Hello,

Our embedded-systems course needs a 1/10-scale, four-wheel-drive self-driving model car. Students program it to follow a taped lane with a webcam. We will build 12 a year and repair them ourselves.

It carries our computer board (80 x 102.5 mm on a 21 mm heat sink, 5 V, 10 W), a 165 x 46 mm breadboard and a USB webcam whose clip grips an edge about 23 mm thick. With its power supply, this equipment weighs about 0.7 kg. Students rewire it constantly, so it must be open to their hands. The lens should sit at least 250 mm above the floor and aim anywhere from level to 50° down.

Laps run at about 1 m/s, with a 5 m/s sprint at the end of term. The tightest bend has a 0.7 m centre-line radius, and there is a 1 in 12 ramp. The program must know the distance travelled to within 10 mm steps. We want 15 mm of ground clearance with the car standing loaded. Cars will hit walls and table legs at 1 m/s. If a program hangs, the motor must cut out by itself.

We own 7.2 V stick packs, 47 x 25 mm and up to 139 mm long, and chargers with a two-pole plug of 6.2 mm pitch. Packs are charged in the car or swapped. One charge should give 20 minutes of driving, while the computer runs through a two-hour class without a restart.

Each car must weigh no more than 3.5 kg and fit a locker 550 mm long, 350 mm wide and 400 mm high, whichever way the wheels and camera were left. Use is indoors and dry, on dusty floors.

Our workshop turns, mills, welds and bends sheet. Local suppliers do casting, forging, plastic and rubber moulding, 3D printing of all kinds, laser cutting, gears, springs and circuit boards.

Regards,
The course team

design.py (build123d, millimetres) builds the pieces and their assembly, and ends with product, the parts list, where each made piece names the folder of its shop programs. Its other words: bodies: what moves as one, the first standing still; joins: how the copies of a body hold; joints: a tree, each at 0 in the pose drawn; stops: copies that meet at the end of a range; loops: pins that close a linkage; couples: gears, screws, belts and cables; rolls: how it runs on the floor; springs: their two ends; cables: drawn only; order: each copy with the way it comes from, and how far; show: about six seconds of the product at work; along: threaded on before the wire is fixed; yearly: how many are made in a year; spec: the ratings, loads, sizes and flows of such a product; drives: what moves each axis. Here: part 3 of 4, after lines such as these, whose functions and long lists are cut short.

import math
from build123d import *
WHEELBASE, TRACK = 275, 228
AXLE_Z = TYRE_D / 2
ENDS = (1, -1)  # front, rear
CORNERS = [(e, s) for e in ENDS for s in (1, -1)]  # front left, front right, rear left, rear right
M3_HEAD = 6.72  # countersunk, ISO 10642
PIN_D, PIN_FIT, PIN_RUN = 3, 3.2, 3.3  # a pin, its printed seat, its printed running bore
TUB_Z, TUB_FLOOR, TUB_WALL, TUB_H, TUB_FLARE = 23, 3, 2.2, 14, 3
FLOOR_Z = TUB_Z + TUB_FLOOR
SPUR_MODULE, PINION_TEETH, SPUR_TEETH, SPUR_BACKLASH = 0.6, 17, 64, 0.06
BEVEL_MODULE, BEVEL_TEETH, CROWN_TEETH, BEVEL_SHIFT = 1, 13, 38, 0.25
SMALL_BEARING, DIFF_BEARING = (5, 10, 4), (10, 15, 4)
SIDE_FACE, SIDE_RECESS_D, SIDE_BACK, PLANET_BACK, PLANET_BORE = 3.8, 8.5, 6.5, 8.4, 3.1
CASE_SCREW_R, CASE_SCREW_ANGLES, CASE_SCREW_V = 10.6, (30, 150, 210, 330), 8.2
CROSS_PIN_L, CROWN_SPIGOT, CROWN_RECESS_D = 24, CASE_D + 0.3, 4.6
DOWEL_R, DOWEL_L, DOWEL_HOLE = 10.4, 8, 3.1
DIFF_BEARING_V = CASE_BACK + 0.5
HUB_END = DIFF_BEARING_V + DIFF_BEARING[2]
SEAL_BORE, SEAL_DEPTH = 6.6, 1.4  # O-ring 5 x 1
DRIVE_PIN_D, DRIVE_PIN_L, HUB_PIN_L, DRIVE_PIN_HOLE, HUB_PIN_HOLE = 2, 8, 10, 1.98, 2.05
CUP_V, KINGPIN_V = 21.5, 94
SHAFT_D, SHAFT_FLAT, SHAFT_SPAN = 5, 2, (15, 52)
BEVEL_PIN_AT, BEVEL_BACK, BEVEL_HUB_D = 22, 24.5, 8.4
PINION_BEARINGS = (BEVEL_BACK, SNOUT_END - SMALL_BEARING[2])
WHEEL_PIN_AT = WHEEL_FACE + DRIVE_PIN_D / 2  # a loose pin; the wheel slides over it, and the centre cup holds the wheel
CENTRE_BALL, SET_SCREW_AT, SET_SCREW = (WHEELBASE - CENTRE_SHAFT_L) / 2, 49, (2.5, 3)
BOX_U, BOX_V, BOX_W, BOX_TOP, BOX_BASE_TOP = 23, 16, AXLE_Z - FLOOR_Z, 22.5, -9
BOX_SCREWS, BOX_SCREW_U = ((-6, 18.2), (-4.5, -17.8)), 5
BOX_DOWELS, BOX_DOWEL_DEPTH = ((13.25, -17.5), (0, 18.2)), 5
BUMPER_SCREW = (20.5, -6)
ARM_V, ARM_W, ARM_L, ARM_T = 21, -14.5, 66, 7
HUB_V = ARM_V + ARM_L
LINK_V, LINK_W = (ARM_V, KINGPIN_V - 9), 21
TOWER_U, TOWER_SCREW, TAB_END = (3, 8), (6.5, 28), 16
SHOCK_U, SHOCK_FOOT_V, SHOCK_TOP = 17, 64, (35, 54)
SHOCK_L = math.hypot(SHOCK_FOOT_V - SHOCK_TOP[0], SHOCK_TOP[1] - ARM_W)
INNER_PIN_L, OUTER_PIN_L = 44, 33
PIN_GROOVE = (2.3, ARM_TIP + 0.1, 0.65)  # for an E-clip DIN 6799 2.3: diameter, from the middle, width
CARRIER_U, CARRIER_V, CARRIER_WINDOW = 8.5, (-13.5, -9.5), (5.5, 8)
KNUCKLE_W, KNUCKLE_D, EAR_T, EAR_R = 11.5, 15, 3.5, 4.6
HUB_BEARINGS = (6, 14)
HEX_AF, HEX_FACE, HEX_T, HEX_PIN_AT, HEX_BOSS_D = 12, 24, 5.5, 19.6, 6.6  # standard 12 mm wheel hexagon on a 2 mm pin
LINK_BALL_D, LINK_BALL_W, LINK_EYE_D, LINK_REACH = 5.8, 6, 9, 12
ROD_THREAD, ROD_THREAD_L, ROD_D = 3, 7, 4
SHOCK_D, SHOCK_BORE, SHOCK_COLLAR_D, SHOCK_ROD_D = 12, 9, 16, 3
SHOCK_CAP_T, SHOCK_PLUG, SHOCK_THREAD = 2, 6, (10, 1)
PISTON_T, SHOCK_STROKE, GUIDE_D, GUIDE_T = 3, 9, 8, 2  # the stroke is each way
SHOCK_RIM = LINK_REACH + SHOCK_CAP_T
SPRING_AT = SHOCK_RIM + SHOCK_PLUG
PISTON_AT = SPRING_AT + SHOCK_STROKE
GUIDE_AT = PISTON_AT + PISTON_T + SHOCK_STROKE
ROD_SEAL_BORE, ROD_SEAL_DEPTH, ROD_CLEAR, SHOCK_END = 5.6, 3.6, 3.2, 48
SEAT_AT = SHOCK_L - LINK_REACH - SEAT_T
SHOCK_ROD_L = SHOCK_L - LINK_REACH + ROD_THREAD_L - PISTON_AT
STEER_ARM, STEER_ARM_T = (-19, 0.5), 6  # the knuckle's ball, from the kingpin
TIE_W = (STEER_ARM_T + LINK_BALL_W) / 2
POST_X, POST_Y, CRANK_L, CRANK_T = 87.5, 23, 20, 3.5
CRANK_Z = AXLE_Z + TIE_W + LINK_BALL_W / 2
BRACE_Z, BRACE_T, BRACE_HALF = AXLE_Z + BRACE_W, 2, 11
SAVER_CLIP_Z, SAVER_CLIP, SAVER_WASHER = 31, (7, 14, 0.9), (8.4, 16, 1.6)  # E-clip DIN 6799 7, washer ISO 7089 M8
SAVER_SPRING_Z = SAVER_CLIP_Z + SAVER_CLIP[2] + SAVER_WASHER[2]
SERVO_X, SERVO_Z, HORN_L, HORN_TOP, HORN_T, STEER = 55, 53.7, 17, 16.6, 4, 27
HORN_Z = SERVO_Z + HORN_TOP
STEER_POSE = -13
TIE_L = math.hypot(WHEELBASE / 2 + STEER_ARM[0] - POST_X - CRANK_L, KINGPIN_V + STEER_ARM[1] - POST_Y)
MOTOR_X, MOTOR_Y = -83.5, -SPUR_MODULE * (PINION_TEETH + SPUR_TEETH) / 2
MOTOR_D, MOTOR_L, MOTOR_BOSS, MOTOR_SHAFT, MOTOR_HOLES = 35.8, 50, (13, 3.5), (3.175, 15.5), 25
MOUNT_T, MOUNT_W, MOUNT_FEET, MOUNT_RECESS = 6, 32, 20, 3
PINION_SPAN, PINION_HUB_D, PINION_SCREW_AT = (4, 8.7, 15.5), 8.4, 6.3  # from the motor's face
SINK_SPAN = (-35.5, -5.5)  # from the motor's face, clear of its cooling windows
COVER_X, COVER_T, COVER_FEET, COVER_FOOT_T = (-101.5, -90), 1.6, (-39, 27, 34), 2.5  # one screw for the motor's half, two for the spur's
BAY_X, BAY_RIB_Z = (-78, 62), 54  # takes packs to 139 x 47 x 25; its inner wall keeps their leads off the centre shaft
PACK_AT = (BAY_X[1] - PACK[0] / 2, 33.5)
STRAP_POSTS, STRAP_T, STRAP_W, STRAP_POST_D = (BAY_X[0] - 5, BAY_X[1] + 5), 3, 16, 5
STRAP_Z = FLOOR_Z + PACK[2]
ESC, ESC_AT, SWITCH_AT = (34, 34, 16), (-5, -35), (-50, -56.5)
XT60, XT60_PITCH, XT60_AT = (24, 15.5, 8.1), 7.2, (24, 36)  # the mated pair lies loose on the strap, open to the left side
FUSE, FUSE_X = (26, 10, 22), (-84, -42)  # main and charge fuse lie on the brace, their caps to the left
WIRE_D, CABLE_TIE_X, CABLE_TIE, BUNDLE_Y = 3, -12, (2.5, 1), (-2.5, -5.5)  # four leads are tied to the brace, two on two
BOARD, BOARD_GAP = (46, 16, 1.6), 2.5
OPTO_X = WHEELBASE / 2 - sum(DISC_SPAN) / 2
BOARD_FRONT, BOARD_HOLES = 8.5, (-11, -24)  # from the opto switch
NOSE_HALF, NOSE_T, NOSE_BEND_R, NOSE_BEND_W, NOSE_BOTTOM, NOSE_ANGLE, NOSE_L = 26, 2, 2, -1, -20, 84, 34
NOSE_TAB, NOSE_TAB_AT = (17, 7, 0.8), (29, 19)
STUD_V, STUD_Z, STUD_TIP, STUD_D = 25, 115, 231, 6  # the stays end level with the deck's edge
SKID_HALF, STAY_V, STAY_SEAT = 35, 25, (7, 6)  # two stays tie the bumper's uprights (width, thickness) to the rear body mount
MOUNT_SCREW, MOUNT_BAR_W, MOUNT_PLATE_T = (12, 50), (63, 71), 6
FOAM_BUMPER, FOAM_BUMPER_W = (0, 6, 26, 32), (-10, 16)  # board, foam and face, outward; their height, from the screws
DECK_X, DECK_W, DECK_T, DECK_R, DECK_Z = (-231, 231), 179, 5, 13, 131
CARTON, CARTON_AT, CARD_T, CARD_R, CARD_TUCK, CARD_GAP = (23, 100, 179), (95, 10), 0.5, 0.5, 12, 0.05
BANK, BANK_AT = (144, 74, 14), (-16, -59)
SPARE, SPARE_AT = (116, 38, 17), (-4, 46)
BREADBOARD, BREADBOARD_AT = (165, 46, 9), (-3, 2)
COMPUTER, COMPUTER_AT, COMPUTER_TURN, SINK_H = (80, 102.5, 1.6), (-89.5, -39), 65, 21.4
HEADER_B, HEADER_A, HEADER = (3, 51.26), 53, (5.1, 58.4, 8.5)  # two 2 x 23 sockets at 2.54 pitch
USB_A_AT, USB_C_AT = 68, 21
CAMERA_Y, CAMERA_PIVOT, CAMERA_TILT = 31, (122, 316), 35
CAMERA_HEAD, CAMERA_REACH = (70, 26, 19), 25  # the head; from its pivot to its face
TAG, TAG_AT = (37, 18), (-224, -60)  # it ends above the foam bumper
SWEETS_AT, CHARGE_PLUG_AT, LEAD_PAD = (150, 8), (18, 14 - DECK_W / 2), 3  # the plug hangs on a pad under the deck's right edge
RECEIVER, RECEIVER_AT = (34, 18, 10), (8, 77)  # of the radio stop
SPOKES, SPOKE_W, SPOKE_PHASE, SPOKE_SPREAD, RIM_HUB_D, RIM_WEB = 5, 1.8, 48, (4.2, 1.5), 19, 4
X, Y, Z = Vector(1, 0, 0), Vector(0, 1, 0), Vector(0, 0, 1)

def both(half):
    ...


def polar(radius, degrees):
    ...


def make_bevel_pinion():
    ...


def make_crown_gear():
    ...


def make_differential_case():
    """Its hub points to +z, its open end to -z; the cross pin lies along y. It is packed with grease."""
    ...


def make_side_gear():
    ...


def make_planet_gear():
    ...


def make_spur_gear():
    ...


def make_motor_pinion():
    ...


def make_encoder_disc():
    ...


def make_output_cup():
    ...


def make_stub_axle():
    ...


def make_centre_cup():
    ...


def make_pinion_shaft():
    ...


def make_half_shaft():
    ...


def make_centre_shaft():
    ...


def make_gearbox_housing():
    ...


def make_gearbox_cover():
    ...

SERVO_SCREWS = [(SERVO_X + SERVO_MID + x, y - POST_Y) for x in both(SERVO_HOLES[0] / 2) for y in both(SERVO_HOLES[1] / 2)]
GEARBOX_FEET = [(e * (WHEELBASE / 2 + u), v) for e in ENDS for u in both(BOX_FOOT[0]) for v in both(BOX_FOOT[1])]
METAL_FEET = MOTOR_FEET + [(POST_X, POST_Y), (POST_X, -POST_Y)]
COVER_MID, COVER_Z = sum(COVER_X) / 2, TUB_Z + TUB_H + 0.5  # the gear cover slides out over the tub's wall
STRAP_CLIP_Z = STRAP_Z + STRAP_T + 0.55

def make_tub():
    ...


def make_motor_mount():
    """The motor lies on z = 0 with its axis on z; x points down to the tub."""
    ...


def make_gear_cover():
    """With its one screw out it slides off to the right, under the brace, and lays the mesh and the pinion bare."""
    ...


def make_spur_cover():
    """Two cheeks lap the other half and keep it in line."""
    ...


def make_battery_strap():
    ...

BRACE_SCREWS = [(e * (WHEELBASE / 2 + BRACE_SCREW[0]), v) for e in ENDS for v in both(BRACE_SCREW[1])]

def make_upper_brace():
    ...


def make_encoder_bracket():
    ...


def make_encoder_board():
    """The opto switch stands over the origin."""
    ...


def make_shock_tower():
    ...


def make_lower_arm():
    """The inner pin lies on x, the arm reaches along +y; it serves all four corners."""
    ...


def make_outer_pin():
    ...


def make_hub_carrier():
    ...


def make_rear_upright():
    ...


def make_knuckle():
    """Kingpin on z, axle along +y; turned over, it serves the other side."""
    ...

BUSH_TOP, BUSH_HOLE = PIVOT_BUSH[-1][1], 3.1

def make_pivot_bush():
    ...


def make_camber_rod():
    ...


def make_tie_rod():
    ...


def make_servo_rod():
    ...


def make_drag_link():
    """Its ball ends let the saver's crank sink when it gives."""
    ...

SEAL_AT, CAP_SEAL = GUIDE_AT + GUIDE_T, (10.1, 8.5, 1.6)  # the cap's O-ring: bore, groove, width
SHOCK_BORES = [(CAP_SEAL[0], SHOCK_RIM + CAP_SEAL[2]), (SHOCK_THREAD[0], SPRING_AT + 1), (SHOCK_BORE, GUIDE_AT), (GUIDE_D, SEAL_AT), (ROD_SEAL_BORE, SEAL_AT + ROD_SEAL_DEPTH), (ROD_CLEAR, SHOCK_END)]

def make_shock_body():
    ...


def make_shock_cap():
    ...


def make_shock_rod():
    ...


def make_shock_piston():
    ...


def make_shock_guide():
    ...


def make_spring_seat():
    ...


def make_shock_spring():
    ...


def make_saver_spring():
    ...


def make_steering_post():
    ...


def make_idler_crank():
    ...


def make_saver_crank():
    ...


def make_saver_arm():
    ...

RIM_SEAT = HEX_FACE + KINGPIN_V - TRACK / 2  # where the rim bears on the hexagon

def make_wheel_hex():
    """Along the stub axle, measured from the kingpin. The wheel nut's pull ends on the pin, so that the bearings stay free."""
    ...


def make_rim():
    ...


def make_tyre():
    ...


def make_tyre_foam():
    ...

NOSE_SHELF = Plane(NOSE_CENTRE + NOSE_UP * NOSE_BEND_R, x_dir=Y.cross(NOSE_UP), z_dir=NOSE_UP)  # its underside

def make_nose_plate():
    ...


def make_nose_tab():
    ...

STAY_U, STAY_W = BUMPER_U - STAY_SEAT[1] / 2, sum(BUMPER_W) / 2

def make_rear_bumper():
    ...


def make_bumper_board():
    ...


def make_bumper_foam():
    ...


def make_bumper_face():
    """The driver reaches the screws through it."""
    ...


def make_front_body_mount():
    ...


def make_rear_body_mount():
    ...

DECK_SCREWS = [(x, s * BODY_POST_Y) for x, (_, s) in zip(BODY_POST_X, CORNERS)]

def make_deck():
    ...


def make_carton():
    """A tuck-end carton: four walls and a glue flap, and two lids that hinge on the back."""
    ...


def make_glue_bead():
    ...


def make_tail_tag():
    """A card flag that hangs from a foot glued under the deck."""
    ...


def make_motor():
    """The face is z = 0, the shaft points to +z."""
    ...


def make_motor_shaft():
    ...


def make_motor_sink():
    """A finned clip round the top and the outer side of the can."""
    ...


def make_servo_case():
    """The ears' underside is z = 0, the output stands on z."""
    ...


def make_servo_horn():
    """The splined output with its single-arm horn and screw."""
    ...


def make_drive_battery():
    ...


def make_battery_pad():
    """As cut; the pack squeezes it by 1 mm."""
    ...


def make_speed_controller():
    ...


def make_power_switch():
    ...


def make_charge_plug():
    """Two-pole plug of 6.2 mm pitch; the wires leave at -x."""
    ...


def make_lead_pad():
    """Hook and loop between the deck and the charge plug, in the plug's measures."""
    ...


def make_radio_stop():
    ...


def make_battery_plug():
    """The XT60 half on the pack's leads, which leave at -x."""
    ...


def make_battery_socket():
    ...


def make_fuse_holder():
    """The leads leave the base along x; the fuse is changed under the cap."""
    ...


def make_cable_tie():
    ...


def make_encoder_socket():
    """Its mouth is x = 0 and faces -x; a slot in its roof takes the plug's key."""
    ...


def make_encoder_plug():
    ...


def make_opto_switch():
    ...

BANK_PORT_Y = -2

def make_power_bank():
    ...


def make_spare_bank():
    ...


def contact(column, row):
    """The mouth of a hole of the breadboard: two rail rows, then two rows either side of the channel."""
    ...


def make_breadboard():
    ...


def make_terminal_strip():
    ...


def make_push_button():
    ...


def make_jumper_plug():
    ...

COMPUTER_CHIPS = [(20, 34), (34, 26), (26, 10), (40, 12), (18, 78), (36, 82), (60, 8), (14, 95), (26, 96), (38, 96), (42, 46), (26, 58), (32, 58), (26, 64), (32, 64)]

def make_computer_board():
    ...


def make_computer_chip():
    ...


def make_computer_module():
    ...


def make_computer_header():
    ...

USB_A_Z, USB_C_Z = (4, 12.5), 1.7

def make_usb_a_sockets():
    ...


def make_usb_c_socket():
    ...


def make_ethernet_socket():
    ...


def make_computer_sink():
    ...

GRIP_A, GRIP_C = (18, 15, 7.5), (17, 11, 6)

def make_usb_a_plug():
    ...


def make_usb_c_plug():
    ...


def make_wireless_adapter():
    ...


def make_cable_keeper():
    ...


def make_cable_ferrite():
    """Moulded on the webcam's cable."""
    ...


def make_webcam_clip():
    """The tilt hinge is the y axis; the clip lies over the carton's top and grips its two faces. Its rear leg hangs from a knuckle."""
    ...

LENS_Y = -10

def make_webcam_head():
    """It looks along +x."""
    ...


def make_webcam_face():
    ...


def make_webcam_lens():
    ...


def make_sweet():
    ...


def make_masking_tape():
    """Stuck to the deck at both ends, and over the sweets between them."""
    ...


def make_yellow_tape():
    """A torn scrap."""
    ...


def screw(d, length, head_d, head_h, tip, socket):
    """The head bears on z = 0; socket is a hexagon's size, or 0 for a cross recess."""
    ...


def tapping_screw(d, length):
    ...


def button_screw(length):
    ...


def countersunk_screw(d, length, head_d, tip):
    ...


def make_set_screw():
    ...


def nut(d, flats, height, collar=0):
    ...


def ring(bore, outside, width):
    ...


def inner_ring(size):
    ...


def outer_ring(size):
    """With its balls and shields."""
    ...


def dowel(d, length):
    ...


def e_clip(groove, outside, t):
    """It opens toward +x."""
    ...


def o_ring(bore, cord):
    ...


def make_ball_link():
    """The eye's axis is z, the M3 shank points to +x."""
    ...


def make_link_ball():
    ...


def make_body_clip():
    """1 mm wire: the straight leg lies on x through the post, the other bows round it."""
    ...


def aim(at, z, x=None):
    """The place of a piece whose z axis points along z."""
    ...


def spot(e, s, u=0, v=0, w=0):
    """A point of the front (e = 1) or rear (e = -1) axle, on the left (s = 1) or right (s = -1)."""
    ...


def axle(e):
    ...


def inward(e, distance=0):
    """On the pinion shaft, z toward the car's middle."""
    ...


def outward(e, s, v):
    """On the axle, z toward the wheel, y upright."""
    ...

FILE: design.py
def upright(e, s):
    return aim(spot(e, s, 0, KINGPIN_V), Z, X * s)


def shock(e, s, down=0):
    top = spot(e, s, SHOCK_U, *SHOCK_TOP)
    way = (spot(e, s, SHOCK_U, SHOCK_FOOT_V, ARM_W) - top).normalized()
    return aim(top + way * down, way, X * e)


def shock_way(e, s):
    return (shock(e, s, 1).position - shock(e, s).position).normalized()


def on_post(s):
    return Location((POST_X, s * POST_Y), (0, 0, STEER_POSE))


def crank_tip(s, z):
    return (on_post(s) * Pos(CRANK_L, 0, z)).position


def wheel_angle(e, s):
    """How far the tie rod turns a front knuckle."""
    if e < 0:
        return 0
    to_crank, arm = crank_tip(s, AXLE_Z) - spot(e, s, 0, KINGPIN_V), Vector(STEER_ARM[0], s * STEER_ARM[1])
    between = math.acos((arm.length**2 + to_crank.length**2 - TIE_L**2) / (2 * arm.length * to_crank.length))
    return (math.degrees(math.atan2(to_crank.Y, to_crank.X) - s * between - math.atan2(arm.Y, arm.X)) + 180) % 360 - 180


def hub(e, s):
    return Location(spot(e, s, 0, KINGPIN_V), (0, 0, wheel_angle(e, s)))


def on_stub(e, s, out):
    """On the stub axle, z toward the wheel."""
    return hub(e, s) * aim((0, s * out, 0), Y * s, X * -s)


# Each link and shock: its two ball centres and the axis of their screws
CAMBER_LINKS = [(*(spot(e, s, 0, v, LINK_W) for v in LINK_V), X) for e, s in CORNERS]
TIE_LINKS = [(crank_tip(s, AXLE_Z + TIE_W), (hub(1, s) * Pos(STEER_ARM[0], s * STEER_ARM[1], TIE_W)).position, Z) for s in (1, -1)]
SERVO_LINK = (*(Vector(x, -POST_Y, HORN_Z + LINK_BALL_W / 2) + Vector(polar(HORN_L, STEER_POSE - 90)) for x in (SERVO_X, POST_X)), Z)
SHOCK_LINKS = [(shock(e, s).position, shock(e, s, SHOCK_L).position, X) for e, s in CORNERS]
DRAG_LINK = (*(crank_tip(s, CRANK_Z + CRANK_T + LINK_BALL_W / 2) for s in (-1, 1)), Z)
LINKS = [*CAMBER_LINKS, *SHOCK_LINKS, *TIE_LINKS, SERVO_LINK, DRAG_LINK]
LINK_EYES = [aim(p, axis, q - p) for a, b, axis in LINKS for p, q in ((a, b), (b, a))]

MOTOR = aim((MOTOR_X, MOTOR_Y, AXLE_Z), -X, -Z)
ROTOR = aim(MOTOR.position, -X, -Y)
SERVO = Location((SERVO_X, -POST_Y, SERVO_Z))
ENCODER = aim((OPTO_X, 0, BRACE_Z - BOARD_GAP), -Z, X)
NOSE_TABS = [axle(1) * NOSE_SHELF.location * Pos(NOSE_TAB_AT[0], y) for y in both(NOSE_TAB_AT[1])]
ON_COMPUTER = Location((*COMPUTER_AT, DECK_Z + SINK_H + COMPUTER[2]), (0, 0, COMPUTER_TURN))
CAMERA = Location((CAMERA_PIVOT[0], CAMERA_Y, CAMERA_PIVOT[1]))
HEAD = CAMERA * Rot(0, CAMERA_TILT, 0)
SWEETS = Location((*SWEETS_AT, DECK_Z), (0, 0, 4))
BANK_PLUG = Location((BANK_AT[0] - BANK[0] / 2, BANK_AT[1] + BANK_PORT_Y, DECK_Z + BANK[2] / 2), (0, 0, 180))
KEEPER = aim((-156, -35, 153), (-0.75, 0.45, 0.5))
LOOSE_PLUG = Location((-117.5, -36.5, DECK_Z + GRIP_A[2] / 2), (0, 0, 220)) * Rot(0, -8, 0)  # its tail lies on the deck screw
PACK_PLUG = Location((*XT60_AT, STRAP_Z + STRAP_T), (0, 0, 180))
FUSES = [aim((x, 0, BRACE_Z + BRACE_T + FUSE[1] / 2), Y, X) for x in FUSE_X]
ENCODER_SOCKET = ENCODER * Pos(BOARD_FRONT - BOARD[0], 0, BOARD[2])
FERRITE_AT = aim((-96, 93, 157), X)
CHARGE_PLUG = aim((*CHARGE_PLUG_AT, DECK_Z - DECK_T - LEAD_PAD), -Z, -Y)
RADIO_STOP = Location((*RECEIVER_AT, DECK_Z))
FOAM_BUMPERS = [aim((STUD_TIP, 0, STUD_Z), Z, X), aim(spot(-1, 1, STAY_U + STAY_SEAT[1], 0, STAY_W), Z, -X)]
ON_BREADBOARD = Location((*BREADBOARD_AT, DECK_Z))


def on_computer(x, y, z=0):
    return (ON_COMPUTER * Pos(x, y, z)).position


def p9(pin):
    """The mouth of a socket of header P9."""
    return on_computer(HEADER_B[1] + (1.27 if pin % 2 else -1.27), HEADER_A + 2.54 * (11 - (pin - 1) // 2), HEADER[2])


# Jumpers: header pin, hole of the breadboard (column, row), colour, the top of the arch. Row 0 is ground, row 1 3.3 V.
JUMPERS = [(1, (3, 3), "black", (-93, 15, 208)), (3, (10, 1), "red", (-66, 30, 221)), (12, (11, 2), "red", (-80, 15, 219)), (14, (10, 2), "red", (-83, 20, 204)),
           (15, (13, 2), "black", (-76, 24, 194)), (16, (5, 5), "black", (-104, 25, 200))]
BRIDGE = [(3, 2), (9, 0)]  # ground, from its column to the rail
TAILS = [(11, 3), (11, 0), (11, 1), (10, 3), (7, 4), (12, 0), (5, 4), (7, 5), (13, 0)]  # the encoder's pulses, ground and 3.3 V, as on its socket; signal, 6 V and ground of speed controller and servo
BUTTON = (15.5, 3)
JUMPER_FEET = [p9(pin) for pin, *_ in JUMPERS] + [ON_BREADBOARD.position + contact(*hole) for hole in [j[1] for j in JUMPERS] + BRIDGE + TAILS]

if __name__ == "__main__":
    side_gear, planet, cup, hub_screw, gear_washer = make_side_gear(), make_planet_gear(), make_output_cup(), screw(2, 5, 4, 1.6, False, 0), ring(2.2, 5, 0.3)
    short_screw, long_screw, shock_screw, case_screw = tapping_screw(2.9, 9.5), tapping_screw(2.9, 13), tapping_screw(2.9, 16), tapping_screw(2.2, 9.5)
    tub_screw, metal_screw, m3_screw, m3_nut = countersunk_screw(2.9, 13, 5.5, True), countersunk_screw(3, 8, M3_HEAD, False), button_screw(8), nut(3, 5.5, 2.4, 1.6)
    small_inner, small_outer, diff_inner, diff_outer = inner_ring(SMALL_BEARING), outer_ring(SMALL_BEARING), inner_ring(DIFF_BEARING), outer_ring(DIFF_BEARING)
    drive_pin, set_screw, bush, ball_link, link_ball = dowel(DRIVE_PIN_D, DRIVE_PIN_L), make_set_screw(), make_pivot_bush(), make_ball_link(), make_link_ball()
    bearing_places = [inward(e, at) for e in ENDS for at in PINION_BEARINGS] + [on_stub(e, s, at) for e, s in CORNERS for at in HUB_BEARINGS]
    pin_places = [spot(e, e, -at) for at in (BEVEL_PIN_AT, CENTRE_BALL) for e in ENDS] + [p for e, s in CORNERS for p in (spot(e, s, 0, CUP_V), hub(e, s).position)]
    hub_pin_places = [spot(e, e, -WHEEL_PIN_AT) for e in ENDS] + [on_stub(e, s, HEX_PIN_AT).position for e, s in CORNERS]
    blunt_screw = screw(3, 12, 5.3, 2.1, False, 0)
    kingpins = [aim(spot(1, s, 0, KINGPIN_V, way * KNUCKLE_W), Z * way) for s in (1, -1) for way in (1, -1)]
    wheels = [on_stub(e, s, TRACK / 2 - KINGPIN_V) for e, s in CORNERS]

    def copies(piece, places):
        return [place * piece for place in places]

    assembly = Compound(children=[
        Location() * make_tub(),  # Tub-1
        *copies(make_gearbox_housing(), map(axle, ENDS)),  # Gearbox housing
        *copies(make_gearbox_cover(), map(axle, ENDS)),  # Gearbox cover
        *copies(long_screw, [aim(spot(e, e, BOX_SCREW_U, v, w), X * e) for e in ENDS for v, w in BOX_SCREWS]),  # Gearbox screw
        *copies(drive_pin, [aim(spot(e, e, -DRIVE_PIN_L / 2, v, w), X * e) for e in ENDS for v, w in BOX_DOWELS]),  # Gearbox dowel
        *copies(tub_screw, [aim((x, y, TUB_Z), -Z) for x, y in GEARBOX_FEET]),  # Tub screw
        *copies(metal_screw, [aim((x, y, TUB_Z), -Z) for x, y in METAL_FEET]),  # Foot screw
        *copies(make_crown_gear(), [outward(e, e, 0) for e in ENDS]),  # Crown gear
        *copies(make_differential_case(), [outward(e, -e, 0) for e in ENDS]),  # Differential case
        *copies(case_screw, [outward(e, e, CASE_SCREW_V) * Pos(*polar(CASE_SCREW_R, a)) for e in ENDS for a in CASE_SCREW_ANGLES]),  # Crown screw
        *copies(dowel(PIN_D, CROSS_PIN_L), [Location(spot(e, e, 0, 0, -CROSS_PIN_L / 2)) for e in ENDS]),  # Cross pin
        *copies(dowel(PIN_D, DOWEL_L), [outward(e, e, PIN_FIT / 2) * Pos(0, y) for e in ENDS for y in both(DOWEL_R)]),  # Crown dowel
        *copies(planet, [aim(spot(e, e), Z * way, X) for e in ENDS for way in (1, -1)]),  # Planet gear
        *copies(side_gear, [outward(e, s, 0) for e, s in CORNERS]),  # Side gear
        *copies(cup, [outward(e, s, CUP_V) for e, s in CORNERS]),  # Output cup
        *copies(gear_washer, [outward(e, s, SIDE_FACE - 0.3) for e, s in CORNERS]),  # Side gear washer
        *copies(hub_screw, [aim(spot(e, s, 0, SIDE_FACE - 0.3), Y * -s) for e, s in CORNERS]),  # Side gear screw
        *copies(o_ring(5, 1), [outward(e, s, HUB_END - SEAL_DEPTH / 2) for e, s in CORNERS]),  # Stem seal
        *copies(diff_inner, [outward(e, s, DIFF_BEARING_V) for e, s in CORNERS]),  # Differential inner ring
        *copies(diff_outer, [outward(e, s, DIFF_BEARING_V) for e, s in CORNERS]),  # Differential outer ring
        *copies(small_inner, bearing_places),  # Small inner ring
        *copies(small_outer, bearing_places),  # Small outer ring
        *copies(make_bevel_pinion(), map(inward, ENDS)),  # Bevel pinion
        *copies(make_pinion_shaft(), map(inward, ENDS)),  # Pinion shaft
        *copies(make_centre_cup(), [inward(e, CENTRE_BALL) for e in ENDS]),  # Centre cup
        *copies(drive_pin, [Location(p - Z * DRIVE_PIN_L / 2) for p in pin_places]),  # Drive pin
        *copies(dowel(DRIVE_PIN_D, HUB_PIN_L), [Location(p - Z * HUB_PIN_L / 2) for p in hub_pin_places]),  # Hub pin
        *copies(set_screw, [*(aim(spot(e, e, -SET_SCREW_AT, SHAFT_FLAT + SET_SCREW[1]), Y * e) for e in ENDS), ROTOR * aim((MOTOR_SHAFT[0] / 2 - 0.3 + SET_SCREW[1], 0, PINION_SCREW_AT), X)]),  # Set screw
        inward(1) * make_encoder_disc(),  # Encoder disc-1
        inward(-1) * make_spur_gear(),  # Spur gear-1
        inward(-1, CENTRE_BALL) * make_centre_shaft(),  # Centre shaft-1
        MOTOR * make_motor(),  # Motor-1
        ROTOR * make_motor_shaft(),  # Motor shaft-1
        ROTOR * make_motor_pinion(),  # Motor pinion-1
        MOTOR * make_motor_mount(),  # Motor mount-1
        *copies(button_screw(6), [MOTOR * Pos(x, 0, MOUNT_T - MOUNT_RECESS) for x in both(MOTOR_HOLES / 2)]),  # Motor screw
        MOTOR * Pos(0, 0, SINK_SPAN[0]) * make_motor_sink(),  # Motor sink-1
        Location() * make_gear_cover(),  # Gear cover-1
        Location() * make_spur_cover(),  # Spur cover-1
        *copies(short_screw, [Location((COVER_MID, y, COVER_Z + COVER_FOOT_T)) for y in COVER_FEET]),  # Cover screw
        *copies(make_shock_tower(), map(axle, ENDS)),  # Shock tower
        *copies(long_screw, [aim(spot(e, s, TOWER_U[0], *TOWER_SCREW), X * -e) for e, s in CORNERS]),  # Tower screw
        *copies(make_lower_arm(), [aim(spot(e, s, 0, ARM_V, ARM_W), Z * e * s, X * e) for e, s in CORNERS]),  # Lower arm
        *copies(dowel(PIN_D, INNER_PIN_L), [aim(spot(e, s, BOX_U - 0.1, ARM_V, ARM_W), X * -e) for e, s in CORNERS]),  # Inner pin
        *copies(make_outer_pin(), [aim(spot(e, s, 0, HUB_V, ARM_W), X) for e, s in CORNERS]),  # Outer pin
        *copies(e_clip(2.3, 6, 0.6), [aim(spot(e, s, way * (PIN_GROOVE[1] + 0.025), HUB_V, ARM_W), X * e * way, Z) for e, s in CORNERS for way in (1, -1)]),  # Pin clip
        *copies(make_half_shaft(), [outward(e, s, CUP_V) for e, s in CORNERS]),  # Half shaft
        *copies(make_hub_carrier(), [upright(1, s) for s in (1, -1)]),  # Hub carrier
        *copies(make_rear_upright(), [upright(-1, s) for s in (1, -1)]),  # Rear upright
        *copies(make_knuckle(), [hub(1, s) * aim((0, 0, 0), Z * s, X) for s in (1, -1)]),  # Knuckle
        *copies(bush, kingpins),  # Pivot bush
        *copies(blunt_screw, [place * Pos(0, 0, BUSH_TOP) for place in kingpins]),  # Kingpin screw
        *copies(make_stub_axle(), [on_stub(e, s, 0) * Rot(0, 180, 0) for e, s in CORNERS]),  # Stub axle
        *copies(make_wheel_hex(), [on_stub(e, s, 0) for e, s in CORNERS]),  # Wheel hex
        *copies(make_rim(), wheels),  # Rim
        *copies(make_tyre(), wheels),  # Tyre
        *copies(make_tyre_foam(), wheels),  # Tyre foam
        *copies(nut(4, 7, 3.2, 1.8), [place * Pos(0, 0, RIM_SEAT + RIM_WEB) for place in wheels]),  # Wheel nut
        *copies(ball_link, LINK_EYES),  # Ball link
        *copies(link_ball, LINK_EYES),  # Link ball
        *copies(make_camber_rod(), [aim(a, b - a, axis) for a, b, axis in CAMBER_LINKS]),  # Camber rod
        *copies(make_tie_rod(), [aim(a, b - a, axis) for a, b, axis in TIE_LINKS]),  # Tie rod
        aim(SERVO_LINK[0], X, Z) * make_servo_rod(),  # Servo rod-1
        *copies(blunt_screw, [aim(spot(e, s, -LINK_BALL_W / 2, LINK_V[0], LINK_W), X * -e) for e, s in CORNERS]),  # Inner link screw
        *copies(tapping_screw(2.9, 19), [upright(e, s) * aim((CARRIER_U, LINK_V[1] - KINGPIN_V, LINK_W), X) for e, s in CORNERS]),  # Outer link screw
        *copies(make_shock_body(), [shock(e, s) for e, s in CORNERS]),  # Shock body
        *copies(make_shock_cap(), [shock(e, s) for e, s in CORNERS]),  # Shock cap
        *copies(o_ring(8.5, 1), [shock(e, s, SHOCK_RIM + CAP_SEAL[2] / 2) for e, s in CORNERS]),  # Cap seal
        *copies(make_shock_guide(), [shock(e, s, GUIDE_AT) for e, s in CORNERS]),  # Shock guide
        *copies(o_ring(3, 1.5), [shock(e, s, SEAL_AT + ROD_SEAL_DEPTH * f) for e, s in CORNERS for f in (0.25, 0.75)]),  # Rod seal
        *copies(make_shock_rod(), [shock(e, s, PISTON_AT) for e, s in CORNERS]),  # Shock rod
        *copies(make_shock_piston(), [shock(e, s, PISTON_AT) for e, s in CORNERS]),  # Shock piston
        *copies(make_shock_spring(), [shock(e, s, SPRING_AT) for e, s in CORNERS]),  # Shock spring
        *copies(make_spring_seat(), [shock(e, s, SEAT_AT) for e, s in CORNERS]),  # Spring seat

        *copies(shock_screw, [aim(p + X * e * LINK_BALL_W / 2, X * e) for (e, s), link in zip(CORNERS, SHOCK_LINKS) for p in link[:2]]),  # Shock screw
        *copies(make_steering_post(), [Location((POST_X, s * POST_Y)) for s in (1, -1)]),  # Steering post
        on_post(1) * make_idler_crank(),  # Idler crank-1
        on_post(-1) * make_saver_crank(),  # Saver crank-1
        on_post(-1) * make_saver_arm(),  # Saver arm-1
        Location((POST_X, -POST_Y, SAVER_SPRING_Z)) * make_saver_spring(),  # Saver spring-1
        Location((POST_X, -POST_Y, SAVER_SPRING_Z - SAVER_WASHER[2])) * ring(*SAVER_WASHER),  # Saver washer-1
        Location((POST_X, -POST_Y, SAVER_CLIP_Z)) * e_clip(*SAVER_CLIP),  # Saver clip-1
        aim(DRAG_LINK[0], Y, Z) * make_drag_link(),  # Drag link-1
        *copies(button_screw(20), [Location(p + Z * LINK_BALL_W / 2) for p in DRAG_LINK[1::-1]]),  # Crank bolt
        *copies(m3_nut, [aim(crank_tip(s, CRANK_Z - LINK_BALL_W), -Z) for s in (1, -1)]),  # Crank nut
        *copies(blunt_screw, [Location(p + Z * LINK_BALL_W / 2) for p in (TIE_LINKS[0][1], TIE_LINKS[1][1], SERVO_LINK[1])]),  # Steering screw
        Location(SERVO_LINK[0] + Z * LINK_BALL_W / 2) * button_screw(16),  # Horn bolt-1
        aim(SERVO_LINK[0] - Z * (LINK_BALL_W / 2 + HORN_T), -Z) * m3_nut,  # Horn nut-1
        SERVO * make_servo_case(),  # Servo case-1
        SERVO * Rot(0, 0, STEER_POSE) * make_servo_horn(),  # Servo horn-1
        *copies(short_screw, [Location((x, y, SERVO_Z + 2.5)) for x, y in SERVO_SCREWS]),  # Servo screw
        Location((*PACK_AT, FLOOR_Z)) * make_drive_battery(),  # Drive battery-1
        Location((BAY_X[0], PACK_AT[1], FLOOR_Z)) * make_battery_pad(),  # Battery pad-1
        Location((0, PACK_AT[1], STRAP_Z)) * make_battery_strap(),  # Battery strap-1
        *copies(make_body_clip(), [aim((x, PACK_AT[1], STRAP_CLIP_Z), Z, -Y) for x in STRAP_POSTS]),  # Body clip
        Location((*ESC_AT, FLOOR_Z)) * make_speed_controller(),  # Speed controller-1
        Location((*SWITCH_AT, FLOOR_Z)) * make_power_switch(),  # Power switch-1
        PACK_PLUG * make_battery_plug(),  # Battery plug-1
        CHARGE_PLUG * make_charge_plug(),  # Charge plug-1
        PACK_PLUG * make_battery_socket(),  # Battery socket-1
        CHARGE_PLUG * make_lead_pad(),  # Lead pad-1
        FUSES[0] * make_fuse_holder(),  # Fuse holder-1
        FUSES[1] * make_fuse_holder(),  # Charge fuse-1
        Location((CABLE_TIE_X, 0, BRACE_Z)) * make_cable_tie(),  # Cable tie-1
        Location((0, 0, BRACE_Z)) * make_upper_brace(),  # Upper brace-1
        *copies(short_screw, [Location((x, y, BRACE_Z + BRACE_T)) for x, y in BRACE_SCREWS]),  # Brace screw
        *copies(m3_screw, [Location((POST_X, s * POST_Y, BRACE_Z + BRACE_T)) for s in (1, -1)]),  # Post screw
        Location(ENCODER.position) * make_encoder_bracket(),  # Encoder bracket-1
        ENCODER * make_encoder_board(),  # Encoder board-1
        ENCODER * Pos(0, 0, BOARD[2]) * make_opto_switch(),  # Opto switch-1
        ENCODER_SOCKET * make_encoder_socket(),  # Encoder socket-1
        ENCODER_SOCKET * make_encoder_plug(),  # Encoder plug-1
        *copies(screw(2, 10, 4, 1.6, False, 0), [Location((OPTO_X + x, 0, BRACE_Z + BRACE_T)) for x in BOARD_HOLES]),  # Board screw
        *copies(nut(2, 4, 1.6), [ENCODER * Pos(x, 0, BOARD[2]) for x in BOARD_HOLES]),  # Board nut
        axle(1) * make_nose_plate(),  # Nose plate-1
        *copies(make_nose_tab(), [place * Pos(0, 0, -NOSE_TAB[2]) for place in NOSE_TABS]),  # Nose tab
        *copies(m3_screw, [place * Pos(0, 0, NOSE_T) for place in NOSE_TABS]),  # Tab screw
        *copies(m3_nut, [place * aim((0, 0, -NOSE_TAB[2]), -Z) for place in NOSE_TABS]),  # Tab nut
        axle(-1) * make_rear_bumper(),  # Rear bumper-1
        *copies(short_screw, [aim(spot(e, s, BOX_U + (NOSE_T if e > 0 else 3), *BUMPER_SCREW), X * e) for e, s in CORNERS]),  # Bumper screw
        axle(1) * make_front_body_mount(),  # Front body mount-1
        axle(-1) * make_rear_body_mount(),  # Rear body mount-1
        *copies(shock_screw, [aim(spot(e, s, TOWER_U[0] - MOUNT_PLATE_T, *MOUNT_SCREW), X * -e) for e, s in CORNERS]),  # Mount screw
        *copies(tapping_screw(2.9, 19), [aim(spot(-1, s, STAY_U + STAY_SEAT[1] + FOAM_BUMPER[1], STAY_V, STAY_W), -X) for s in (1, -1)]),  # Rear stay screw
        *copies(long_screw, [aim((STUD_TIP + FOAM_BUMPER[1], y, STUD_Z), X) for y in both(STUD_V)]),  # Stay screw
        *copies(make_bumper_board(), FOAM_BUMPERS),  # Bumper board
        *copies(make_bumper_foam(), FOAM_BUMPERS),  # Bumper foam
        *copies(make_bumper_face(), FOAM_BUMPERS),  # Bumper face
        Location((0, 0, DECK_Z - DECK_T)) * make_deck(),  # Deck-1
        *copies(long_screw, [Location((x, y, DECK_Z)) for x, y in DECK_SCREWS]),  # Deck screw
        Location((*CARTON_AT, DECK_Z)) * make_carton(),  # Carton-1
        Location((*CARTON_AT, DECK_Z)) * make_glue_bead(),  # Glue bead-1
        Location((*TAG_AT, DECK_Z - DECK_T)) * make_tail_tag(),  # Tail tag-1
        Location((*BANK_AT, DECK_Z)) * make_power_bank(),  # Power bank-1
        Location((*SPARE_AT, DECK_Z)) * make_spare_bank(),  # Spare bank-1
        RADIO_STOP * make_radio_stop(),  # Radio stop-1
        ON_BREADBOARD * make_breadboard(),  # Breadboard-1
        ON_BREADBOARD * Pos(35, 0, BREADBOARD[2]) * make_terminal_strip(),  # Terminal strip-1
        ON_BREADBOARD * Pos(contact(*BUTTON)) * make_push_button(),  # Push button-1
        *copies(make_jumper_plug(), [Location(p, (0, 0, COMPUTER_TURN * (k < len(JUMPERS)))) for k, p in enumerate(JUMPER_FEET)]),  # Jumper plug
        ON_COMPUTER * make_computer_board(),  # Computer board-1
        ON_COMPUTER * make_computer_sink(),  # Computer sink-1
        ON_COMPUTER * make_computer_module(),  # Computer module-1
        *copies(make_computer_chip(), [ON_COMPUTER * Pos(p) for p in COMPUTER_CHIPS]),  # Computer chip
        *copies(make_computer_header(), [ON_COMPUTER * Pos(x, HEADER_A) for x in HEADER_B]),  # Computer header
        ON_COMPUTER * Pos(COMPUTER[0], USB_A_AT) * make_usb_a_sockets(),  # USB A sockets-1
        ON_COMPUTER * Pos(COMPUTER[0], USB_C_AT) * make_usb_c_socket(),  # USB C socket-1
        ON_COMPUTER * Pos(COMPUTER[0], USB_A_AT + 19) * make_ethernet_socket(),  # Ethernet socket-1
        ON_COMPUTER * Pos(COMPUTER[0], USB_A_AT, USB_A_Z[1]) * make_wireless_adapter(),  # Wireless adapter-1
        ON_COMPUTER * Pos(COMPUTER[0], USB_A_AT, USB_A_Z[0]) * make_usb_a_plug(),  # Webcam plug-1
        ON_COMPUTER * Pos(COMPUTER[0], USB_C_AT, USB_C_Z) * make_usb_c_plug(),  # Supply plug-1
        BANK_PLUG * make_usb_a_plug(),  # Bank plug-1
        LOOSE_PLUG * make_usb_a_plug(),  # Loose plug-1
        KEEPER * make_cable_keeper(),  # Cable keeper-1
        FERRITE_AT * make_cable_ferrite(),  # Cable ferrite-1
        CAMERA * make_webcam_clip(),  # Webcam clip-1
        HEAD * make_webcam_head(),  # Webcam head-1
        HEAD * make_webcam_face(),  # Webcam face-1
        HEAD * aim((CAMERA_REACH - 1, LENS_Y, 0), X) * make_webcam_lens(),  # Webcam lens-1
        SWEETS * Pos(-19, -7) * make_sweet(),  # Blue sweet-1
        SWEETS * Pos(13, -7) * make_sweet(),  # Green sweet-1
        SWEETS * make_masking_tape(),  # Masking tape-1
        *copies(make_yellow_tape(), [Location((75, -72, DECK_Z)), Location((-25, SPARE_AT[1], DECK_Z + SPARE[2]))]),  # Yellow tape
    ])


# ---- The product
# Screws in metal, the set screws and the shock pistons go in with medium threadlocker; the gears run in grease.

ALL, FRONT = (1, 2, 3, 4), (1, 2)
SIDES = {1: "front left", 2: "front right", 3: "rear left", 4: "rear right"}
AXLES = {1: "front", 2: "rear"}
CORNER = dict(zip(ALL, CORNERS))


def named(piece, *numbers):
    return [f"{piece}-{n}" for n in numbers]


def of(number, *pieces):
    return [f"{piece}-{number}" for piece in pieces]


def run(piece, number, each):
    """The copies that belong to one corner or axle, where each has several."""
    return named(piece, *range(each * (number - 1) + 1, each * number + 1))


def made(name, material, finish, **more):
    return {name: {"folder": name.lower().replace(" ", "_"), "material": material, "finish": finish, **more}}


def bought(names, what, finish, **more):
    return {name: {"bought": what, "finish": finish, **more} for name in names.split(", ")}


def thread(male, d, pitch, a, b):
    return {"male": male, "d": d, "pitch": pitch, "from": list(Vector(a)), "to": list(Vector(b))}


def along(male, d, pitch, z0, z1):
    return thread(male, d, pitch, (0, 0, z0), (0, 0, z1))


NYLON = ["Tub", "Gearbox housing", "Gearbox cover", "Differential case", "Gear cover", "Spur cover", "Shock tower", "Lower arm", "Hub carrier",
         "Rear upright", "Knuckle", "Rim", "Spring seat", "Idler crank", "Saver crank", "Saver arm", "Battery strap", "Encoder bracket", "Rear bumper", "Front body mount", "Rear body mount"]
STEEL, ALUMINIUM, SHEET, BRASS, ACETAL = "free-cutting steel 11SMnPb30", "aluminium 6061-T6", "aluminium 5052-H32", "brass C360", "acetal (POM)"
GEAR_STEEL = "case-hardening steel 16MnCr5"
BLACK, BLUE, DARK_STEEL = "#1c1c1e plastic", "#1a2466 anodised aluminium", "blackened steel"
COMPUTER_UNIT, WEBCAM_UNIT = "single-board computer BeagleBone AI-64, 5 V 10 W", "USB webcam 720p with friction-hinged clip, 5 V 1 W"
MOTOR_UNIT, SERVO_UNIT = "brushed DC motor 540, 7.2 V, 20000 rpm, 0.2 N m stall", "steering servo, standard size, 6 V, 0.4 N m, 0.19 s for 60 degrees"
LINK_UNIT = "nylon ball link M3 with captive 5.8 mm ball"

PIECES = {}
for name in NYLON:
    PIECES |= made(name, "PA12", BLACK)
for name in ("Output cup", "Stub axle", "Centre cup", "Pinion shaft", "Half shaft", "Centre shaft", "Outer pin", "Steering post"):
    PIECES |= made(name, STEEL, DARK_STEEL)
for name in ("Crown gear", "Bevel pinion", "Side gear", "Planet gear"):
    PIECES |= made(name, GEAR_STEEL, "steel")
for name in ("Camber rod", "Tie rod", "Servo rod", "Drag link"):
    PIECES |= made(name, STEEL, "steel")
PIECES |= {
    **made("Encoder disc", "PA12", "#1c1c1e paint"), **made("Spur gear", ACETAL, BLACK), **made("Motor pinion", BRASS, "brass"), **made("Pivot bush", BRASS, "brass"), **made("Motor mount", ALUMINIUM, BLUE),
    **made("Wheel hex", ALUMINIUM, "aluminium"),
    **made("Shock body", ALUMINIUM, "black anodised aluminium", threads=[along(False, *SHOCK_THREAD, SHOCK_RIM + CAP_SEAL[2], SHOCK_BORES[1][1])]),
    **made("Shock cap", ALUMINIUM, "black anodised aluminium", threads=[along(True, *SHOCK_THREAD, SHOCK_RIM + CAP_SEAL[2], SPRING_AT)]),
    **made("Shock rod", "stainless steel 303", "steel", threads=[along(True, SHOCK_ROD_D, 0.5, 0, PISTON_T), along(True, SHOCK_ROD_D, 0.5, SHOCK_ROD_L - ROD_THREAD_L, SHOCK_ROD_L)]),
    **made("Shock piston", BRASS, "brass", threads=[along(False, SHOCK_ROD_D, 0.5, 0, PISTON_T)]),
    **made("Shock guide", BRASS, "brass"), **made("Shock spring", "spring steel", DARK_STEEL), **made("Saver spring", "spring steel", "steel"),
    **made("Upper brace", SHEET, BLUE), **made("Nose plate", SHEET, BLUE), **made("Nose tab", "stainless steel 304", "steel"),
    **made("Tyre", "rubber NR", "#242527 rubber"), **made("Deck", "plywood", "#d6a673 plywood"), **made("Carton", "card", "#ecebe6 card"), **made("Tail tag", "card", "#5a3570 card"),
    **made("Encoder board", "FR4", "green plastic"),
    **made("Bumper board", "plywood", "#d6a673 plywood"), **made("Bumper face", "plywood", "#d6a673 plywood"),
    **bought("Bumper foam", "soft polyethylene foam, 20 mm", "black foam", material="foam", grams=3),
    **bought("Cover screw, Servo screw, Brace screw, Bumper screw", "TAPPING 2.9x9.5", DARK_STEEL),
    **bought("Gearbox screw, Tower screw, Stay screw, Deck screw", "TAPPING 2.9x13", DARK_STEEL),
    **bought("Kingpin screw, Inner link screw, Steering screw", "blunt thread-forming screw for plastics, 3 x 12, pan head", DARK_STEEL, material="steel", threads=[along(True, 3, -1.34, 0, -12)]),
    **bought("Outer link screw, Rear stay screw", "TAPPING 2.9x19", DARK_STEEL), **bought("Shock screw, Mount screw", "TAPPING 2.9x16", DARK_STEEL), **bought("Crown screw", "TAPPING 2.2x9.5", "zinc steel"),
    **bought("Tub screw", "countersunk tapping screw ISO 7050 ST2.9 x 13", DARK_STEEL, material="steel", threads=[along(True, 2.9, -1.1, -1.3, -13)]),
    **bought("Foot screw", "ISO10642 M3x8", DARK_STEEL), **bought("Motor screw", "ISO7380 M3x6", DARK_STEEL), **bought("Post screw, Tab screw", "ISO7380 M3x8", "zinc steel"),
    **bought("Crank bolt", "ISO7380 M3x20", "zinc steel"), **bought("Horn bolt", "ISO7380 M3x16", "zinc steel"),
    **bought("Crank nut, Horn nut, Tab nut", "ISO10511 M3", "zinc steel"), **bought("Wheel nut", "ISO10511 M4", "zinc steel"),
    **bought("Side gear screw", "ISO7045 M2x5", "zinc steel"), **bought("Side gear washer", "ISO7089 M2", "zinc steel"), **bought("Board screw", "ISO7045 M2x10", "zinc steel"),
    **bought("Board nut", "ISO4032 M2", "zinc steel"), **bought("Set screw", "ISO4026 M2.5x3", DARK_STEEL),
    **bought("Cross pin", f"ISO2338 3x{CROSS_PIN_L}", "steel"), **bought("Inner pin", f"ISO2338 3x{INNER_PIN_L}", "steel"), **bought("Crown dowel", f"ISO2338 3x{DOWEL_L}", "steel"),
    **bought("Drive pin", f"hardened dowel pin 2 m6 x {DRIVE_PIN_L}, steel, ISO 8734", "steel", material="steel"), **bought("Hub pin", f"ISO2338 2x{HUB_PIN_L}", "steel"),
    **bought("Pin clip", "DIN6799 2.3", DARK_STEEL), **bought("Saver clip", "DIN6799 7", DARK_STEEL), **bought("Saver washer", "ISO7089 M8", "zinc steel"), **bought("Gearbox dowel", f"ISO2338 2x{DRIVE_PIN_L}", "steel"),
    **bought("Stem seal", "ORING 5x1", "black rubber", material="rubber NBR"), **bought("Cap seal", "ORING 8.5x1", "black rubber", material="rubber NBR"), **bought("Rod seal", "ORING 3x1.5", "black rubber", material="rubber NBR"),
    **bought("Small inner ring, Small outer ring", "ball bearing MR105 2RS, 5 x 10 x 4", "steel", material="steel"),
    **bought("Differential inner ring, Differential outer ring", "ball bearing 6700 2RS, 10 x 15 x 4", "steel", material="steel"),
    **bought("Ball link", LINK_UNIT, BLACK, material="PA6", threads=[thread(False, ROD_THREAD, 0.5, (LINK_REACH - 1.5, 0, 0), (LINK_REACH - ROD_THREAD_L - 0.6, 0, 0))]),
    **bought("Link ball", LINK_UNIT, "brass", material="brass"),
    **bought("Body clip", "R-clip 1 mm spring wire for a 5 mm post", "steel", material="spring steel", flexible=True),
    **bought("Tyre foam", "foam insert for a 96 mm model tyre", "grey foam", material="foam", grams=4),
    **bought("Motor", MOTOR_UNIT, "zinc steel", material="steel", grams=158, threads=[thread(False, 3, 0.5, (x, 0, 0), (x, 0, -4)) for x in both(MOTOR_HOLES / 2)]),
    **bought("Motor shaft", MOTOR_UNIT, "steel", material="steel"),
    **bought("Motor sink", "clip-on heat sink for a 540 motor", BLUE, material="aluminium"),
    **bought("Servo case", SERVO_UNIT, BLACK, material="PA6", grams=39), **bought("Servo horn", SERVO_UNIT, BLACK, material="PA6", grams=3),
    **bought("Drive battery", "NiMH stick pack 7.2 V 4200 mAh", "#20242a plastic", material="PVC", grams=380),
    **bought("Battery pad", "self-adhesive foam pad, 6 mm", "black foam", material="foam"),
    **bought("Speed controller", "brushed speed controller 7.2 V 60 A with 6 V 2 A regulator, fail-safe and brake in neutral", BLACK, material="ABS", grams=45),
    **bought("Power switch", "slide switch on a lead, 7.2 V 3 A", "#c8c8c8 plastic", material="ABS", grams=3),
    **bought("Battery plug", "battery plug XT60, 30 A, 60 A peak", BLACK, material="PA6", grams=3),
    **bought("Battery socket", "battery socket XT60, 30 A, 60 A peak", BLACK, material="PA6", grams=3),
    **bought("Fuse holder", "in-line holder with a mini blade fuse 32 V 20 A", BLACK, material="PVC", grams=8),
    **bought("Charge fuse", "in-line holder with a mini blade fuse 32 V 7.5 A", BLACK, material="PVC", grams=8), **bought("Cable tie", "nylon cable tie, 2.5 mm wide", BLACK, material="PA6"),
    **bought("Lead pad", "self-adhesive hook-and-loop pad, 3 mm", BLACK, material="PA6"),
    **bought("Radio stop", "2.4 GHz radio relay with hand-held transmitter, 6 V 50 mA, open unless its key is held and its signal arrives", BLACK, material="ABS", grams=10),
    **bought("Charge plug", "two-pole charging plug, 6.2 mm pitch, 15 A", "white plastic", material="PA6", grams=3),
    **bought("Opto switch", "slotted opto switch ITR9608-F", BLACK, material="PC", grams=1),
    **bought("Encoder socket", "socket JST S3B-PH-K, three ways, side entry", "white plastic", material="PA6"), **bought("Encoder plug", "keyed plug JST PHR-3", "white plastic", material="PA6"),
    **bought("Glue bead", "hot-melt glue", "#d8dbe4 plastic", material="TPE"),
    **bought("Power bank", "USB power bank 10400 mAh, 5 V 3 A, with protection and thermistor", "#e9ecef plastic", material="ABS", grams=220),
    **bought("Spare bank", "USB power bank 5000 mAh, 5 V 2 A, with protection and thermistor", "#2a2b2e plastic", material="ABS", grams=110),
    **bought("Breadboard", "solderless breadboard, self-adhesive", "#e4e4dc plastic", material="ABS", grams=70),
    **bought("Terminal strip", "breadboard rail strip, self-adhesive", "#eeeeea plastic", material="ABS", grams=6),
    **bought("Push button", "tact switch 6 x 6, 12 V 50 mA", BLACK, material="PA6"), **bought("Jumper plug", "jumper wire plug 2.54 mm", BLACK, material="PA6"),
    **bought("Computer board", COMPUTER_UNIT, "#eef0f0 plastic", material="FR4", grams=45), **bought("Computer sink", COMPUTER_UNIT, "#17141c paint", material="aluminium", grams=115),
    **bought("Computer header", COMPUTER_UNIT, "#3a3c40 plastic", material="PA6", grams=5), **bought("Computer chip, Computer module", COMPUTER_UNIT, "#77756a plastic", material="PA6"),
    **bought("USB A sockets, USB C socket, Ethernet socket", COMPUTER_UNIT, "steel", material="steel"),
    **bought("Wireless adapter", "dual-band USB wireless adapter, 5 V 1 W", BLACK, material="ABS", grams=6),
    **bought("Webcam plug", "USB-A plug, moulded on its cable", BLACK, material="PVC"), **bought("Bank plug, Loose plug", "USB-A plug, moulded on its cable", "#85878c plastic", material="PVC"),
    **bought("Supply plug", "USB-C plug, moulded on its cable", "#85878c plastic", material="PVC"), **bought("Cable keeper", "cable keeper", "#77797e plastic", material="silicone"),
    **bought("Cable ferrite", "ferrite sleeve, moulded on its cable", BLACK, material="PVC", grams=4),
    **bought("Webcam clip", WEBCAM_UNIT, "#25272b plastic", material="ABS", grams=35), **bought("Webcam head", WEBCAM_UNIT, "#25272b plastic", material="ABS", grams=34),
    **bought("Webcam face", WEBCAM_UNIT, "#77777a plastic", material="ABS", grams=4), **bought("Webcam lens", WEBCAM_UNIT, "#08080c plastic", material="PC"),
    **bought("Blue sweet", "wrapped sweet", "#1f5a70 plastic", material="PET", prop=True), **bought("Green sweet", "wrapped sweet", "#7dba5a plastic", material="PET", prop=True),
    **bought("Masking tape", "masking tape 24 mm", "#f0eee6 paint", material="card"), **bought("Yellow tape", "masking tape 18 mm", "#f2dc1e paint", material="card"),
}

# Links are numbered: 1 to 4 camber links, 5 to 8 shocks, 9 and 10 tie rods, 11 the servo's, 12 the drag link.
eyes = lambda link: run("Ball link", link, 2)
balls = lambda link: run("Link ball", link, 2)
hub_rings = lambda kind, c: run(f"Small {kind} ring", c + 2, 2)
corner_pins = lambda c: [*run("Drive pin", c + 2, 2), f"Hub pin-{c + 2}"]  # inner ball, outer ball, hexagon
carrier = lambda c: f"Hub carrier-{c}" if c in FRONT else f"Rear upright-{c - 2}"
bearer = lambda c: f"Knuckle-{c}" if c in FRONT else carrier(c)
axle_of = lambda c: (c + 1) // 2
point = lambda p: [round(v, 4) for v in p]

BODIES = {
    "frame": [],
    "motor": ["Motor shaft-1", "Motor pinion-1", "Set screw-3"],
    "centre shaft": ["Centre shaft-1", *named("Drive pin", 3, 4)],
    "servo horn": ["Servo horn-1", balls(11)[0], "Horn bolt-1", "Horn nut-1"],
    "servo link": ["Servo rod-1", *eyes(11)],
    # The saver's two halves turn as one until a knock of 0.37 N m drives the crank down its ramps against 47 N of spring; they bring it back from any lock
    "right crank": [*of(1, "Saver crank", "Saver arm", "Saver spring", "Saver washer", "Saver clip"), "Crank bolt-2", "Crank nut-2", balls(10)[0], balls(11)[1], balls(12)[0], "Steering screw-3"],
    "left crank": ["Idler crank-1", "Crank bolt-1", "Crank nut-1", balls(9)[0], balls(12)[1]],
    "drag link": ["Drag link-1", *eyes(12)],
    "camera": of(1, "Webcam head", "Webcam face", "Webcam lens"),
}
JOINTS, LOOPS, COUPLES, STOPS, SPRINGS, JOINS = [], [], [], [], [], []


def joint(name, kind, on, at, axis, moves=None, **more):
    JOINTS.append({"name": name, "type": kind, "on": on, "moves": moves or name, "at": point(at), "axis": point(axis), **more})


def loop(a, b, at, axis, **more):
    LOOPS.append({"between": [a, b], "at": point(at), "axis": point(axis), **more})


def couple(follows, drive, ratio, *between):
    COUPLES.append({"follows": follows, "drive": drive, "ratio": ratio, "between": list(between)})


def arm_angle(shock_length):
    """How far the lower arm has risen when the shock has this length."""
    lever_arm, top = SHOCK_FOOT_V - ARM_V, Vector(SHOCK_TOP[0] - ARM_V, SHOCK_TOP[1] - ARM_W)
    return math.degrees(math.atan2(top.Y, top.X) - math.acos((lever_arm**2 + top.length**2 - shock_length**2) / (2 * lever_arm * top.length)))


TRAVEL = [math.trunc(arm_angle(SHOCK_L + way * SHOCK_STROKE) * 100) / 100 for way in (1, -1)]

joint("motor", "hinge", "frame", MOTOR.position, X)
joint("centre shaft", "hinge", "frame", (0, 0, AXLE_Z), X)
joint("steering", "hinge", "frame", SERVO.position, Z, "servo horn", range=[-STEER - STEER_POSE, STEER - STEER_POSE])
joint("servo link", "hinge", "servo horn", SERVO_LINK[0], Z)
joint("right crank", "hinge", "frame", (POST_X, -POST_Y, CRANK_Z), Z)
joint("left crank", "hinge", "frame", (POST_X, POST_Y, CRANK_Z), Z)
joint("drag link", "hinge", "right crank", DRAG_LINK[0], Z)
joint("camera tilt", "hinge", "frame", CAMERA.position, Y, "camera", range=[-45, 25], holds_by=["Webcam head-1", "Webcam clip-1"])
loop("servo link", "right crank", SERVO_LINK[1], Z)
loop("drag link", "left crank", DRAG_LINK[1], Z)
couple("rear pinion", "rear axle", CROWN_TEETH / BEVEL_TEETH, "Bevel pinion-2", "Crown gear-2")
couple("motor", "rear pinion", -SPUR_TEETH / PINION_TEETH, "Motor pinion-1", "Spur gear-1")
couple("centre shaft", "rear pinion", 1, "Drive pin-4", "Centre cup-2")
couple("front pinion", "centre shaft", 1, "Centre cup-1", "Drive pin-3")
couple("front axle", "front pinion", BEVEL_TEETH / CROWN_TEETH, "Crown gear-1", "Bevel pinion-1")

for a, e in zip(AXLES, ENDS):
    case = f"{AXLES[a]} axle"
    BODIES[case] = [*of(a, "Crown gear", "Differential case", "Cross pin"), *run("Crown screw", a, 4), *run("Crown dowel", a, 2), *run("Stem seal", a, 2), *run("Differential inner ring", a, 2), *run("Planet gear", a, 2)]
    BODIES[f"{AXLES[a]} pinion"] = [*of(a, "Pinion shaft", "Bevel pinion", "Centre cup", "Set screw", "Drive pin", "Hub pin"), *run("Small inner ring", a, 2), "Encoder disc-1" if e > 0 else "Spur gear-1"]
    joint(case, "hinge", "frame", spot(e, e), Y)
    joint(f"{AXLES[a]} pinion", "hinge", "frame", spot(e, e, -BEVEL_BACK), X)
    JOINS += [[f"Drive pin-{a}", f"Pinion shaft-{a}", "press"], [f"Drive pin-{a + 2}", "Centre shaft-1", "press"]]
    JOINS += [[name, f"Crown gear-{a}", "glue"] for name in run("Crown dowel", a, 2)]  # retaining compound
    JOINS += [[name, f"Gearbox housing-{a}", "press"] for name in run("Small outer ring", a, 2)]
    JOINS += [[f"Bumper foam-{a}", f"Bumper board-{a}", "glue"], [f"Bumper face-{a}", f"Bumper foam-{a}", "glue"]]
